Biobanks and compound stores keep hundreds of thousands of small liquid samples. They need a 96-position rack of clear, screw-capped storage tubes that liquid handlers can fill, close, read and freeze. Later a robot must pick out one tube and leave the rest. Tubes are used once. They meet water, ethanol and DMSO, and the rack is wiped with 70% ethanol. Some stores will want a hinged lid later, so the rack should keep room for one.

The maker moulds laboratory plastics in a clean room. It allows no hand work on single tubes, and its general moulding tolerance is 0.1 mm. Its capping heads exist, but their bits can be made to suit.

| Need | Target or limit |
|---|---|
| Output | 100,000 filled racks a year |
| Footprint (ANSI/SLAS 1 and 3) | 127.76 x 85.48 mm, ±0.25; flange 2.41 mm high |
| Grid (ANSI/SLAS 4) | 9 mm pitch; A1 at 14.38 and 11.24 mm from the edges |
| Clearance under tubes (ANSI/SLAS 2) | 1 mm |
| Height with caps | 38 mm at most |
| Empty mass, complete | 180 g at most |
| Sample | 0.6 mL, frozen in the closed tube |
| Opening | 2 turns at most |
| Capping head | 50 to 70 N mm; 8 N thrust per bit, eight at once |
| Code on each tube | 3 x 3 mm or more, read from below in the rack |
| Returning a tube | any angle, 0.8 mm off centre, seats by its own weight |
| Robot gripper | up to 26 N on the long sides |
| Cold | rack to -80 °C; closed tubes to -196 °C in nitrogen vapour; both up to 37 °C |
| Factory cost | €10 a rack with tubes |

The designer's answer:

**What a 9 mm pitch leaves for 0.6 mL**

Water grows by about 9% as it freezes, so 0.6 mL becomes 0.654 mL. The closed tube needs more room than that, because the trapped air has to go somewhere. I give it 0.71 mL. The air then shrinks from 0.11 to 0.056 mL, which is about 2 bar absolute. That lifts the cap with roughly 0.1 MPa x 43 mm² = 4.3 N, a small load for a thread.

Caps of 8.8 mm leave 0.2 mm between neighbours. Inside that, the barrel tapers from 8.0 mm under the rim to about 7.5 mm near the foot, with a 0.8 mm wall and a bore of 6.3 to 5.9 mm. The closed tube is 33.3 mm long. Standing 1.2 mm above the base, it brings the rack to 34.5 mm. A 1.2 mm wall would cost about 0.15 mL, and winning that back would take the rack to about 41 mm, over the limit.

**Where the choices fall**

| Choice | Taken | Alternative | Why it loses |
|---|---|---|---|
| Thread | inside the neck | outside the neck | It can fit under 38 mm, but the bit's socket then stands above the tube. The cap grows from 6.5 to about 9.5 mm high, and the mouth narrows to about 5.8 mm. |
| Lead | two starts, 2 mm | one start, 1 mm | 2.5 mm of engagement takes 2.5 turns; the limit is 2. |
| Seal | soft ring fused to the cap | loose O-ring | 96 more placings a rack, against the cost aim. |
| | | hard plastic cone | A 0.1 mm moulding error can open it. |
| Well | square | round | Filling the corners adds about 40 g, which makes about 195 g. |
| Code | black base fused to the tube | label | 9.6 million more placings a year. |
| Rack resin | HIPS | polypropylene | It shrinks about 1.9 mm over the length, against 0.6 mm, with ±0.25 allowed. |
| | | polycarbonate | Tougher in the cold, but dearer. |

**A stop that sets the squeeze**

The capping torque varies from 50 to 70 N mm, and the seal shouldn't feel that. So the head lands on the tube's rim and takes the remaining torque.

The seal is a TPE ring of 45 Shore A, 7.4 mm outside and 1 mm high, against a 45 degree seat in the mouth. With the head down, the seat squeezes its edge by 0.21 mm, or 21% of its height. At 2 mm a turn this happens in the last 38 degrees. The ring fills 84% of its room (15.6 of 18.6 mm³), so the rubber has somewhere to go.

The thread is 6.9 mm in diameter and 0.3 mm deep. Its lead angle is atan(2 / (π x 6.6)) = 5.5 degrees, so friction holds it. The cap leaves the thread after 2.5 / 2 = 1.25 turns.

No tool fits between the caps, so the bit drives from above. Its socket is 3.7 mm wide and 4.7 mm deep, and runs down into the plug. Six ribs share the torque: 70 / (6 x 1.68) = 7 N each.

**Holding a round tube against the bit**

The tube's 8.6 mm rim rests on the four edges of an 8.2 mm square well. The contact is four slivers, 1.4 mm² in all, so 8 N gives about 6 MPa.

Turning is stopped at the foot. Eight vanes on the tube pass between four keys in the well, and four vanes bear whichever way the cap turns. Contact starts at the keys' inner edges, so each carries 70 / (4 x 3.1) = 5.6 N. The play is about 4 degrees each way.

Flat-topped teeth could land on each other and leave a tube standing high. Vanes and keys therefore end in knife ridges of 70 degrees. One key stands 0.8 mm above the other three. A vane meets it first and turns the tube, and the others then steer the same way. Four equal keys could catch opposite flanks and jam.

The narrow foot enters the well from 1.1 mm off centre. Lower down, the barrel has about 0.1 mm of room on each side.

**A rack that is mostly holes**

The wells taper by 0.5 degrees a side, which leaves walls of 0.8 mm at the deck and 1.3 mm at the bottom. They are open below for the reader.

The outer skirt is a hollow 1.3 mm wall. Filling the space between skirt and grid would add roughly 40 g and break the mass limit. Ribs 18 mm apart tie the long sides to the grid. A gripper pressing midway between two of them gives 26 x 16.8 / 8 = 55 N mm. Over a strip 20 mm high that is about 10 MPa. Between the last rib and the end wall the span grows to 24 mm, and the stress to about 14 MPa.

For a later lid there are two corner recesses at the column 12 end and a wide bay at the A1 end. A cut corner marks A1.

**A code under a clear tube**

A sample behind a code on clear plastic would disturb the image. A black base, 0.6 mm thick at its edge, closes the tube's hollow foot. Its flat face is 5.5 mm across, enough for a 3.9 mm square. It hangs 1.2 mm above the rack's base. At 1 mm, moulding errors of 0.1 mm each in rack and tube could leave 0.8 mm.

**Pieces and processes**

At 9.6 million tubes a year, everything is injection moulded. The two small additions are second shots, which removes 192 placings per rack.

| Piece | Count | Material | What moulding asks of the shape |
|---|---|---|---|
| Rack | 1 | HIPS | drafted wells on 96 pins; slides for the corner recesses; wide gate at the back flange to keep the base flat |
| Tube | 96 | medical polypropylene, clear | mouth, seat, thread and bore on one unscrewing core; gate in the foot, under the code base |
| Code base | 96 | medical polypropylene, black | same resin as the tube, so that it fuses; gate at the edge, clear of the code |
| Cap | 96 | medical polypropylene, green | two slides for thread, groove and edge ribs; socket and hollow end core out the plug |
| Seal | 96 | TPE, 45 Shore A | sealing edge in one piece of steel; a plain collar for the mould to shut on |

Resins, colour and bags are bought in.

**Assembly**

1. Mould the racks, tubes and caps.
2. Mould the black base into each tube; laser-mark and verify its code.
3. Mould the seal onto each cap. Screw the cap home and leak-test the tube.
4. Drop 96 tubes into the rack from above and check their height.
5. Bag the rack.

**Check against the brief**

| Target | Verdict |
|---|---|
| Output | Served by moulding every piece; cavity numbers not yet set |
| Footprint, flange | Met as drawn, 127.76 x 85.48 mm and 2.41 mm; warp to be tested |
| Grid | Met as drawn, 9 mm pitch with A1 at 14.38 and 11.24 mm |
| 1 mm under tubes | Met, 1.2 mm as drawn; errors of 0.1 mm each in rack and tube leave 1.0 mm; to be tested |
| Height 38 mm | Met, 34.5 mm |
| Mass 180 g | Met by estimate, 155 g |
| 0.6 mL frozen | Room met, 0.71 mL; tightness to be tested |
| 2 turns | Met, 1.25 |
| 70 N mm, 8 N | Loads on one tube worked out above; lock, rim and the grid under eight bits (64 N) to be tested |
| Code 3 x 3 mm | Met, 3.9 mm square available |
| Return of a tube | Entry to the well met, 1.1 mm; passing the neighbours' caps, with about 0.8 mm of room, and seating by its 0.7 g to be tested |
| Gripper 26 N | To be tested; about 14 MPa estimated near the ends |
| Cold | To be tested; polypropylene turns brittle and TPE hard |
| Water, ethanol, DMSO; wiping | Polypropylene resists all three; the TPE in ethanol and DMSO, and stressed HIPS under 70% ethanol, to be tested |
| Picking one tube | Not shown; the lifting bit's grip in the socket has to be worked out and tried |
| €10 a rack | Not costed; served by HIPS, the short cap and the fused seal and base |
| Room for a lid | Kept; fit to be tested with the lid |

These weak spots remain:

- **Seal tolerance.** Seat and seal must hold ±0.03 mm in radius and height, closer than general moulding. If all four errors add up, the squeeze runs from 0.09 to 0.33 mm. Four errors of 0.1 mm would open the seal, so the maker must confirm ±0.03 mm or the seal must change.
- **Thin lip.** The tube's mouth is only 0.35 mm thick. Its filling and its stress at 70 N mm must be worked out before the mould is cut.
- **Close caps.** Two tubes leaning toward each other use up the 0.2 mm between their caps, so a picked tube may brush its neighbour. If that lifts the neighbour, the caps must become narrower. Fingers can't reach the inner tubes.
- **Nothing holds the tubes down.** They fall out of an overturned rack. The brief asks only for room for a lid, so a rack without one must be kept upright.
- **HIPS.** The rack can't be autoclaved or follow its tubes into nitrogen vapour; the brief asks for neither.

design.py (build123d, millimetres) builds the pieces and their assembly, and ends with product, the parts list, where each made piece names the folder of its shop programs. Its other words: bodies: what moves as one, the first standing still; joins: how the copies of a body hold; joints: a tree, each at 0 in the pose drawn; after: joints that move first; holds_by: the pair that keeps a setting, or hand, or load; loose: taken away before the rest moves; stops: copies that meet at the end of a range; order: each copy with the way it comes from, and how far; show: about six seconds of the product at work; comes_out: pulls right out; carries: the load of its use; yearly: how many are made in a year; spec: the ratings, loads, sizes and flows of such a product.

FILE: design.py
"""96-position rack with 0.6 mL screw-cap storage tubes."""
from math import copysign, radians, sqrt, tan

from build123d import *


# Rack
COLUMNS, ROWS, PITCH = 12, 8, 9  # ANSI/SLAS 4: A1 lies 14.38 and 11.24 from the edges
BASE_L, BASE_W, BASE_R = 127.76, 85.48, 3.18  # ANSI/SLAS 1 footprint
FLANGE_H, FLANGE_EDGE_R, FLANGE_ROOT_R = 2.41, 0.4, 0.8  # ANSI/SLAS 3 short flange
BODY_L, BODY_W, BODY_R = 124.3, 81.7, 2.8
A1_CUT = 10
DRAFT = 0.5
SLOPE = tan(radians(DRAFT))
WALL = 1.3  # hollow skirt
WELL = 8.2  # the tube's rim rests on its edges; the lead-in is on the tube, which enters from 1.1 aside
GRID_Z, GRID_WALL = 1.2, 1.1  # the wells are open below for the code reader
KEYS, KEY_W, KEY_TOP, KEY_PLAY = 4, 1.2, 5.1, 0.1  # rotation lock
KEY_LEAD, POINT = 0.8, 70  # one key stands higher and turns the tube before the others meet it; angle of the ridges
SIDE_RIBS, END_RIBS, RIB_T, RIB_H, RIB_STEP, TIE_W = 5, 3, 1.2, 23, 2 * PITCH, 4  # back the skirt against a gripper
RECESS_DEPTH = 2.6
BAY_W, BAY_R = 42.6, 0.4
BAY_H = 10
SLOT_X, SLOT_H, KNEE_X, KNEE_R, COVE_R, RUN_OUT = 54, 2.8, 58.5, 1.5, 0.8, 26
LEDGE_X, LEDGE_T, LEDGE_TIP = 59.8, 1.4, 0.5

# Cap; z = 0 is the face that lands on the tube's rim.
CAP_D, HEAD_H, HEAD_R = 8.8, 2.3, 0.35
RELIEF_H, RELIEF_ARC = 0.4, 90
GROOVES, GROOVE_STEP, GROOVE_W, GROOVE_DEPTH, GROOVE_H = 15, 4.5, 0.2, 0.1, 1.7
SOCKET_D, ENTRY_D, ENTRY_H, ENTRY_R = 3.7, 4.9, 0.6, 0.4  # for a driver bit
SPLINES, SPLINE_D, SPLINE_DROP, SPLINE_TURN = 6, 0.7, 1.3, 45
PLUG_L, PLUG_FLOOR, PLUG_NOSE, FLOOR_R = 4.2, 0.8, 0.3, 0.5  # plug and socket floor
DISH_D, DISH_FLOOR_D, DISH_H = 4.8, 4, 1  # the plug's hollow end adds head space
THREAD_D, THREAD_P, THREAD_DEPTH, STARTS = 6.9, 1, 0.3, 2  # round thread to no standard, drawn plain
LEAD = STARTS * THREAD_P
SEAL_D, SEAL_BORE, SEAL_H, SEAL_R = 7.4, 5.9, 1, 0.1  # TPE of 45 Shore A, moulded onto the plug and fused to it
COLLAR_H = 0.2  # plain band between seal and thread, on which the seal's mould shuts
CAP_TURN = -58

# Tube; z = 0 is the code face
CLOSED_L = 33.3
LIFT = 1.2  # errors of 0.1 in rack and in tube still leave the 1 mm of ANSI/SLAS 2
RIM_Z = CLOSED_L - HEAD_H
RIM_D, RIM_H, NECK_D = 8.6, 1.2, 8  # the 9 mm pitch leaves a wall of 0.8, and over 0.5 in the thread's grooves
MOUTH_D, SEAT_DEPTH = 7.9, 0.88  # room for the seal to bulge; the 45 degree seat below squeezes its height by 21%; both are held to 0.03
THROAT_D, COLLAR_PLAY = 7.1, 0.2  # plain bore under the seat, which keeps the cap's collar off the thread
THREAD_Z = RIM_Z - SEAL_H - COLLAR_H - COLLAR_PLAY
BARREL_D, FOOT_D, FOOT_H, SHOULDER_Z, FOOT_BORE, HOLLOW_Z = 7.46, 6, 4, 5.2, 4.8, 1.2
BORE_D = THREAD_D - 2 * THREAD_DEPTH  # 0.71 mL under the cap: the working 0.58 mL freezes to 0.63, a full 0.6 to 0.65
BORE_Z, BOTTOM_R, BOTTOM_Z, BOTTOM_WALL = 5.6, 2.3, 3.6, 0.6  # round bottom, sunk into the foot
VANES, VANE_T, VANE_ROOT = 8, 0.8, 2.9  # rotation lock
CODE_T, CODE_EDGE = 0.6, 0.2  # opaque second shot for the laser code
PIP_D, GATE_STUB = 1.2, 0.1  # the tube's gate, and what stays on it
SOLE_D = FOOT_D - 2 * (FOOT_H - CODE_T) * SLOPE

DECK = LIFT + RIM_Z - RIM_H
WELLS = [((c - (COLUMNS - 1) / 2) * PITCH, ((ROWS - 1) / 2 - r) * PITCH) for c in range(COLUMNS) for r in range(ROWS)]
GRID_L, GRID_W = ((n - 1) * PITCH + WELL + 2 * GRID_WALL for n in (COLUMNS, ROWS))
END_X, SIDE_Y = (size / 2 - DECK * SLOPE for size in (BODY_L, BODY_W))  # the deck's edges
UP = (Align.CENTER, Align.CENTER, Align.MIN)


def hanging(length, width, depth, radius=0, turn=0):
    """A block that hangs from the deck and narrows by the draft."""
    deck = Plane((0, 0, DECK), x_dir=(1, 0, 0), z_dir=(0, 0, -1))
    with BuildPart() as block:
        with BuildSketch(deck) as plan:
            Rectangle(length, width, rotation=turn)
            if radius:
                fillet(plan.vertices(), radius)
        extrude(amount=depth)
        draft(block.faces().filter_by(Plane.XY, reverse=True), deck, DRAFT)
    return block.part


def rack_block(inset=0):
    """Flange and walls as one solid; with an inset, the room inside them."""
    with BuildPart() as block:
        with BuildSketch():
            RectangleRounded(BASE_L - 2 * inset, BASE_W - 2 * inset, BASE_R - inset)
        extrude(amount=FLANGE_H - inset)
        with BuildSketch() as plan:
            Rectangle(BODY_L - 2 * inset, BODY_W - 2 * inset)
            chamfer(plan.vertices().sort_by_distance(WELLS[0])[0], A1_CUT - inset * (2 - sqrt(2)))
            fillet([v for v in plan.vertices() if v.X > 0 or v.Y < 0], BODY_R - inset)
        extrude(amount=DECK - inset)
        draft(block.faces().filter_by(Plane.XY, reverse=True), Plane.XY, DRAFT)
        if not inset:
            step = block.faces().filter_by(Plane.XY).sort_by(Axis.Z)[1]
            fillet(step.outer_wire().edges(), FLANGE_EDGE_R)
            fillet(step.inner_wires()[0].edges(), FLANGE_ROOT_R)
    return block.part


def latch_bay(grow=0):
    """The wide recess in the A1 end. Grown, the wall behind it."""
    return Pos(-END_X, 0) * hanging(2 * (RECESS_DEPTH + grow), BAY_W + 2 * grow, BAY_H + grow, BAY_R + grow)


def hinge_seat(grow=0):
    """The corner recess on the -y side: a slot under a ledge, and its run-out. Grown, the wall behind it, as far as the grid."""
    floor, out, top = DECK - LEDGE_T - SLOT_H - grow, BASE_L / 2, DECK + 1
    knee = KNEE_X - grow * tan(radians(45 - RUN_OUT / 2))
    lower = [(SLOT_X - grow, floor), (knee, floor), (out, floor - (out - knee) / tan(radians(RUN_OUT))), (out, top)]
    ledge = [(LEDGE_X, top), (LEDGE_X, DECK - LEDGE_TIP), (KNEE_X, DECK - LEDGE_T), (SLOT_X, DECK - LEDGE_T)]
    with BuildPart() as seat:
        with BuildSketch(Plane.XZ.offset(GRID_W / 2 - GRID_WALL / 4 if grow else SIDE_Y - RECESS_DEPTH)) as side:
            Polygon(*lower, *([(SLOT_X - grow, top)] if grow else ledge), align=None)
            if not grow:
                fillet(side.vertices().sort_by_distance((knee, floor))[0], KNEE_R)
        extrude(amount=2 * (RECESS_DEPTH + grow))
        if not grow:
            back = seat.faces().sort_by(Axis.Y)[-1].edges()
            fillet([e for e in back if e.center().Z < floor + 0.01], COVE_R)
    return seat.part


def tooth(radius, root, tip, width):
    """A key or a vane: a radial rib that ends in a knife ridge. The ridge starts at radius and tip, and rises outward at 45 degrees."""
    eaves = tip + copysign(width / 2 / tan(radians(POINT / 2)), root - tip)
    with BuildPart() as rib:
        with BuildSketch(Plane((radius, 0, 0), x_dir=(0, 1, 0), z_dir=(1, 0, -SLOPE))):
            Polygon((0, root), (width / 2 + abs(root - eaves) * SLOPE, root), (width / 2, eaves), (0, tip), align=None)
            mirror(about=Plane.YZ)
        extrude(amount=(WELL / 2 - radius) * sqrt(2), dir=(1, 0, 1))
    return rib.part


def well():
    """The room of one well. Its keys stand between the tube's vanes, clear of its shoulder."""
    tips = [KEY_TOP] + [KEY_TOP - KEY_LEAD] * (KEYS - 1)
    keys = [Rot(0, 0, k * 360 / KEYS) * tooth(FOOT_D / 2 + KEY_PLAY, 0, tip, KEY_W) for k, tip in enumerate(tips)]
    with BuildPart() as room:
        add(hanging(WELL, WELL, DECK - GRID_Z))
        add(keys, mode=Mode.SUBTRACT)
    return room.part


def underside():
    """The room under the deck, round the grid and below it."""
    backing = hinge_seat(WALL)
    with BuildPart() as room:
        add(rack_block(WALL))
        add(hanging(GRID_L, GRID_W, DECK - GRID_Z, GRID_WALL), mode=Mode.SUBTRACT)
        with Locations((-GRID_L / 2, GRID_W / 2)):  # ties the grid's corner to the cut-off A1 corner
            add(hanging(TIE_W, TIE_W, DECK - GRID_Z, turn=45), mode=Mode.SUBTRACT)
        with GridLocations(RIB_STEP, 0, SIDE_RIBS, 1):
            add(hanging(RIB_T, BASE_W, RIB_H), mode=Mode.SUBTRACT)
        with GridLocations(0, RIB_STEP, 1, END_RIBS):
            add(hanging(BASE_L, RIB_T, RIB_H), mode=Mode.SUBTRACT)
        add([latch_bay(WALL), backing, backing.mirror(Plane.XZ)], mode=Mode.SUBTRACT)
    return room.part


def make_rack():
    seat, room = hinge_seat(), well()
    hollows = [underside(), latch_bay(), seat, seat.mirror(Plane.XZ)]
    with BuildPart() as rack:
        add(rack_block())
        add(hollows, mode=Mode.SUBTRACT)
        add([Pos(x, y) * room for x, y in WELLS], mode=Mode.SUBTRACT)
    return rack.part


def make_tube():
    vane = tooth(VANE_ROOT, SHOULDER_Z, CODE_T, VANE_T)
    seat_end, bore_top = RIM_Z - SEAT_DEPTH, RIM_Z - PLUG_L - THREAD_DEPTH
    seat_top, throat_end = seat_end + (MOUTH_D - THROAT_D) / 2, THREAD_Z + (THROAT_D - THREAD_D) / 2
    with BuildPart() as tube:
        with BuildSketch(Plane.XZ):  # foot and shoulder; the rest is left full
            Polygon((0, CODE_T), (SOLE_D / 2, CODE_T), (FOOT_D / 2, FOOT_H), (NECK_D / 2, SHOULDER_Z), (CAP_D / 2, RIM_Z - RIM_H),
                    (CAP_D / 2, RIM_Z), (0, RIM_Z), align=None)
        revolve(axis=Axis.Z)
        with PolarLocations(0, VANES, 180 / VANES):  # their ridges lead the tube into the well and past its keys
            add(vane)
        with BuildSketch(Plane.XZ):  # barrel and rim; the vanes end flush with the barrel
            Polygon((0, 0), (BARREL_D / 2, 0), (NECK_D / 2, RIM_Z - RIM_H), (RIM_D / 2, RIM_Z - RIM_H), (RIM_D / 2, RIM_Z), (0, RIM_Z), align=None)
        revolve(axis=Axis.Z, mode=Mode.INTERSECT)
        with BuildSketch(Plane.XZ):  # mouth, seat, throat, thread and its run-out, bore and round bottom
            with BuildLine():
                Polyline((0, BOTTOM_Z - BOTTOM_R), (0, RIM_Z), (MOUTH_D / 2, RIM_Z), (MOUTH_D / 2, seat_top),
                         (THROAT_D / 2, seat_end), (THROAT_D / 2, throat_end), (THREAD_D / 2, THREAD_Z),
                         (THREAD_D / 2, RIM_Z - PLUG_L), (BORE_D / 2, bore_top), (BORE_D / 2 - (bore_top - BORE_Z) * SLOPE, BORE_Z), (BOTTOM_R, BOTTOM_Z))
                CenterArc((0, BOTTOM_Z), BOTTOM_R, -90, 90)
            make_face()
        revolve(axis=Axis.Z, mode=Mode.SUBTRACT)
        with BuildSketch(Plane.XZ):  # hollow foot, round the gate's pip
            with Locations((PIP_D / 2, 0)):
                Rectangle((FOOT_BORE - PIP_D) / 2, HOLLOW_Z, align=Align.MIN)
            with Locations((0, BOTTOM_Z)):
                Circle(BOTTOM_R + BOTTOM_WALL, mode=Mode.SUBTRACT)
        revolve(axis=Axis.Z, mode=Mode.SUBTRACT)
    return tube.part


def make_code_base():
    tube = make_tube()
    with BuildPart() as base:
        Cylinder(SOLE_D / 2, CODE_T, align=UP)
        chamfer(base.edges().sort_by(Axis.Z)[0], CODE_EDGE)
        Cylinder(FOOT_BORE / 2, HOLLOW_Z, align=UP)
        add(tube, mode=Mode.SUBTRACT)
        with Locations((0, 0, CODE_T - GATE_STUB)):
            Cylinder(PIP_D / 2, GATE_STUB, align=UP, mode=Mode.SUBTRACT)
    return base.part


def make_cap():
    floor, spline_top = DISH_H + PLUG_FLOOR - PLUG_L, HEAD_H - SPLINE_DROP
    floor_r, spline_l = SOCKET_D / 2 - (HEAD_H - ENTRY_H - floor) * SLOPE, spline_top - floor + PLUG_FLOOR / 2
    with BuildPart() as cap:
        with BuildSketch(Plane.XZ) as half:  # plug with thread and the seal's groove, head, socket
            Polygon((0, DISH_H - PLUG_L), (DISH_FLOOR_D / 2, DISH_H - PLUG_L), (DISH_D / 2, -PLUG_L),
                    (THREAD_D / 2 - PLUG_NOSE, -PLUG_L), (THREAD_D / 2, PLUG_NOSE - PLUG_L), (THREAD_D / 2, -SEAL_H),
                    (SEAL_BORE / 2, -SEAL_H), (SEAL_BORE / 2, 0), (CAP_D / 2, 0), (CAP_D / 2, HEAD_H),
                    (ENTRY_D / 2, HEAD_H), (SOCKET_D / 2, HEAD_H - ENTRY_H), (floor_r, floor), (0, floor), align=None)
            fillet(half.vertices().group_by(Axis.X)[-1].sort_by(Axis.Y)[-1], HEAD_R)
            for corner in ((floor_r, floor), (DISH_FLOOR_D / 2, DISH_H - PLUG_L)):
                fillet(half.vertices().sort_by_distance(corner)[0], FLOOR_R)
            fillet(half.vertices().sort_by_distance((ENTRY_D / 2, HEAD_H))[:2], ENTRY_R)
        revolve(axis=Axis.Z)
        with PolarLocations(SOCKET_D / 2, SPLINES, SPLINE_TURN):  # the bit drives on these
            with Locations((0, 0, spline_top - spline_l)):
                Cone(SPLINE_D / 2 + spline_l * SLOPE, SPLINE_D / 2, spline_l, align=UP)
            with Locations((0, 0, spline_top)):
                Sphere(SPLINE_D / 2, arc_size1=0, align=UP)
        for side in (0, 180):  # two ribbed sectors, relieved below; the smooth ones between them land on the rim
            with BuildSketch(Plane.XZ.rotated((0, 0, side - RELIEF_ARC / 2))), Locations((MOUTH_D / 2, 0)):
                Rectangle(CAP_D / 2, RELIEF_H, align=Align.MIN)
            revolve(axis=Axis.Z, revolution_arc=RELIEF_ARC, mode=Mode.SUBTRACT)
            with BuildSketch(), PolarLocations(CAP_D / 2, GROOVES, side - (GROOVES - 1) * GROOVE_STEP / 2, GROOVES * GROOVE_STEP):
                Polygon((-GROOVE_DEPTH, 0), (GROOVE_DEPTH, -GROOVE_W), (GROOVE_DEPTH, GROOVE_W), align=None)
            extrude(amount=GROOVE_H, mode=Mode.SUBTRACT)
    return cap.part


def make_seal():
    """As moulded, in the cap's coordinates. Its round edge bears on the tube's seat before the head lands."""
    with BuildPart() as seal:
        with BuildSketch(Plane.XZ) as section:
            with Locations((SEAL_BORE / 2, -SEAL_H)):
                Rectangle((SEAL_D - SEAL_BORE) / 2, SEAL_H, align=Align.MIN)
            fillet(section.vertices().sort_by_distance((SEAL_D / 2, -SEAL_H))[0], SEAL_R)
        revolve(axis=Axis.Z)
    return seal.part


if __name__ == "__main__":
    tube, code_base, cap, seal = make_tube(), make_code_base(), make_cap(), make_seal()
    assembly = Compound(children=[
        make_rack(),  # Rack-1
        *[Pos(x, y, LIFT) * tube for x, y in WELLS],  # Tube
        *[Pos(x, y, LIFT) * code_base for x, y in WELLS],  # Code base
        *[Pos(x, y, LIFT + RIM_Z) * Rot(0, 0, CAP_TURN) * cap for x, y in WELLS],  # Cap
        *[Pos(x, y, LIFT + RIM_Z) * Rot(0, 0, CAP_TURN) * seal for x, y in WELLS],  # Seal
    ])

PLACES = range(1, len(WELLS) + 1)  # 1 is A1, 8 is H1, 96 is H12
# All 96 tubes lift out and all caps unscrew; only column 12 (by an eight-channel decapper) and H6 (by hand) have joints
COLUMN, SINGLE = PLACES[-ROWS:], 6 * ROWS
WORKED = [SINGLE, *COLUMN]
PICK = 36  # lifts a tube over its neighbours
CAP_FREE = 360 * (THREAD_Z - (RIM_Z - PLUG_L + PLUG_NOSE)) / LEAD  # off the thread after 1.25 turns
CAP_CLEAR = CAP_FREE + 2.2 * 360
NECK_THREAD = {"male": False, "d": THREAD_D, "pitch": THREAD_P, "starts": STARTS, "from": [0, 0, THREAD_Z], "to": [0, 0, RIM_Z - PLUG_L - THREAD_DEPTH]}
PLUG_THREAD = {"male": True, "d": THREAD_D, "pitch": THREAD_P, "starts": STARTS, "from": [0, 0, -SEAL_H - COLLAR_H], "to": [0, 0, -PLUG_L]}
OPENING = [[0, 0], [3, 47], [8, 18], [40, 2], [CAP_FREE, 1]]  # degrees, N mm: the head lets go, the seal drags and leaves its seat
CLOSING = [[CAP_FREE, 1], [40, 2], [6, 27], [0, 60]]


def spot(n, z, off=0):
    """A point on the axis of place n, or off it toward the front; z as on the tube."""
    return [WELLS[n - 1][0], WELLS[n - 1][1] - off, LIFT + z]


def turn_cap(act, n, curve, hold):
    return {"act": act, "joint": f"unscrew {n}", "from": curve[0][0], "to": curve[-1][0], "grip": f"Cap-{n}", "at": spot(n, RIM_Z + HEAD_H / 2, CAP_D / 2),
            "hold": hold, "by": [[f"Seal-{n}", f"Tube-{n}"], [f"Cap-{n}", f"Tube-{n}"]], "curve": curve, "source": "worked"}


def move_tube(act, n, curve):
    """A bit in the socket carries the tube, since fingers find no room between the caps; the force is its weight, empty."""
    return {"act": act, "joint": f"pick {n}", "from": curve[0][0], "to": curve[-1][0], "grip": f"Cap-{n}", "at": spot(n, CLOSED_L, CAP_D / 3),
            "hold": "Rack-1", "by": [[f"Tube-{n}", "Rack-1"]], "curve": curve, "source": "worked"}


def move_bit(act, n, curve):
    return {"act": act, "mate": "decapper bit", "grip": f"Cap-{n}", "at": spot(n, CLOSED_L), "hold": "Rack-1",
            "by": ["friction of the bit's ridges in the socket"], "curve": curve, "source": "guessed"}


product = {
    "name": "96-position rack with 0.6 mL screw-cap storage tubes",
    "yearly": 100000,
    "pieces": {
        "Rack": {"folder": "rack", "material": "HIPS", "finish": "white plastic"},
        "Tube": {"folder": "tube", "material": "PP medical", "finish": "clear", "threads": [NECK_THREAD]},
        "Code base": {"folder": "code_base", "material": "PP medical", "finish": "black plastic"},
        "Cap": {"folder": "cap", "material": "PP medical", "finish": "#92d846 plastic", "threads": [PLUG_THREAD]},
        "Seal": {"folder": "seal", "material": "TPE", "finish": "#92d846 plastic"},
    },
    "bodies": {
        "rack": ["Rack-1"],
        **{f"tube {n}": [f"Tube-{n}", f"Code base-{n}"] for n in WORKED},
        **{f"cap {n}": [f"Cap-{n}", f"Seal-{n}"] for n in WORKED},
    },
    "joins": [
        *[[f"Code base-{n}", f"Tube-{n}", "overmould"] for n in PLACES],
        *[[f"Seal-{n}", f"Cap-{n}", "overmould"] for n in PLACES],
        *[[f"Tube-{n}", "Rack-1", "rests"] for n in PLACES if n not in WORKED],
    ],
    "joints": [
        *[{"name": f"pick {n}", "type": "slide", "on": "rack", "moves": f"tube {n}", "at": spot(n, RIM_Z), "axis": [0, 0, 1],
           "range": [0, PICK], "loose": True} for n in WORKED],  # a tube also turns 4 degrees each way, and freely above the keys
        *[{"name": f"unscrew {n}", "type": "screw", "on": f"tube {n}", "moves": f"cap {n}", "at": spot(n, RIM_Z), "axis": [0, 0, 1],
           "pitch": LEAD, "starts": STARTS, "range": [0, CAP_CLEAR], "comes_out": True, "holds_by": [f"Seal-{n}", f"Tube-{n}"],  # and the head, drawn onto the rim
           **({"after": {f"pick {n}": PICK}} if n == SINGLE else {})} for n in WORKED],  # only fingers need the tube picked first, a bit doesn't
    ],
    "stops": [stop for n in WORKED for stop in (
        {"joint": f"pick {n}", "at": 0, "between": [f"Tube-{n}", "Rack-1"]},
        {"joint": f"unscrew {n}", "at": 0, "between": [f"Cap-{n}", f"Tube-{n}"]})],
    "order": [
        {"put": ["Rack-1"]},
        *[step for n in PLACES for step in (
            {"group": f"cap with seal {n}", "steps": [
                {"put": [f"Cap-{n}"]},
                {"put": [f"Seal-{n}"], "from": [0, 0, -1], "travel": PLUG_L}]},  # is moulded in place
            {"group": f"closed tube {n}", "steps": [
                {"put": [f"Tube-{n}"]},
                {"put": [f"Code base-{n}"], "from": [0, 0, -1], "travel": FOOT_H},  # is moulded in place
                {"put": [f"@cap with seal {n}"], "from": [0, 0, 1], "travel": PLUG_L + 1}]},
            {"put": [f"@closed tube {n}"], "from": [0, 0, 1], "travel": PICK})],
    ],
    "show": [
        {"move": {f"unscrew {n}": CAP_CLEAR for n in COLUMN}, "seconds": 1.4},
        {"move": {f"unscrew {n}": 0 for n in COLUMN}, "seconds": 1.4},
        {"move": {f"pick {SINGLE}": PICK}, "seconds": 0.9},
        {"move": {f"unscrew {SINGLE}": CAP_CLEAR}, "seconds": 1},
        {"move": {f"unscrew {SINGLE}": 0}, "seconds": 1},
        {"move": {f"pick {SINGLE}": 0}, "seconds": 0.8},
    ],
    "carries": [{"on": [f"Cap-{n}" for n in COLUMN], "newtons": 8 * ROWS}],  # eight bits pressed home
    "spec": {
        "size": [BASE_L, BASE_W, LIFT + CLOSED_L],
        "grams": 155,
        "mates": [["Rack-1", "SBS plate"], ["Rack-1", "wells 96"]],
        "wetted": ["Tube-96", "Cap-96", "Seal-96"],
        "meets": ["water", "ethanol", "DMSO"],
        "range_c": [-196, 37],
        "loads": [{"joint": "unscrew 96", "newton_metres": 0.07},
                  {"on": "Rack-1", "newtons": 26, "way": [0, 1, 0], "at": [PITCH, -SIDE_Y, DECK / 3]}],  # a gripper's jaw between two ribs
        "acts": [
            {"act": "plate in nest", "mate": "SBS nest", "grip": "Rack-1", "at": [0, -SIDE_Y, DECK / 2], "by": ["weight", "the nest's spring"],
             "curve": [[0, -1.5], [7, -1.5], [9, 5], [10, 5]], "source": "guessed"},
            move_bit("push bit into socket", 96, [[0, 0], [1, 0.5], [2, 4], [4, 6]]),
            turn_cap("screw cap open with the bit", 96, OPENING, "Rack-1"),
            turn_cap("screw cap close with the bit", 96, CLOSING, "Rack-1"),
            move_bit("eject cap from bit", 96, [[0, 5], [2, 3], [3, 0.5], [4, 0]]),
            move_tube("tube from hole", SINGLE, [[0, 0.007], [PICK, 0.007]]),
            turn_cap("screw cap open by hand", SINGLE, OPENING, f"Tube-{SINGLE}"),
            turn_cap("screw cap close by hand", SINGLE, CLOSING, f"Tube-{SINGLE}"),
            move_tube("tube into hole", SINGLE, [[PICK, -0.007], [0, -0.007]]),
        ],
    },
}
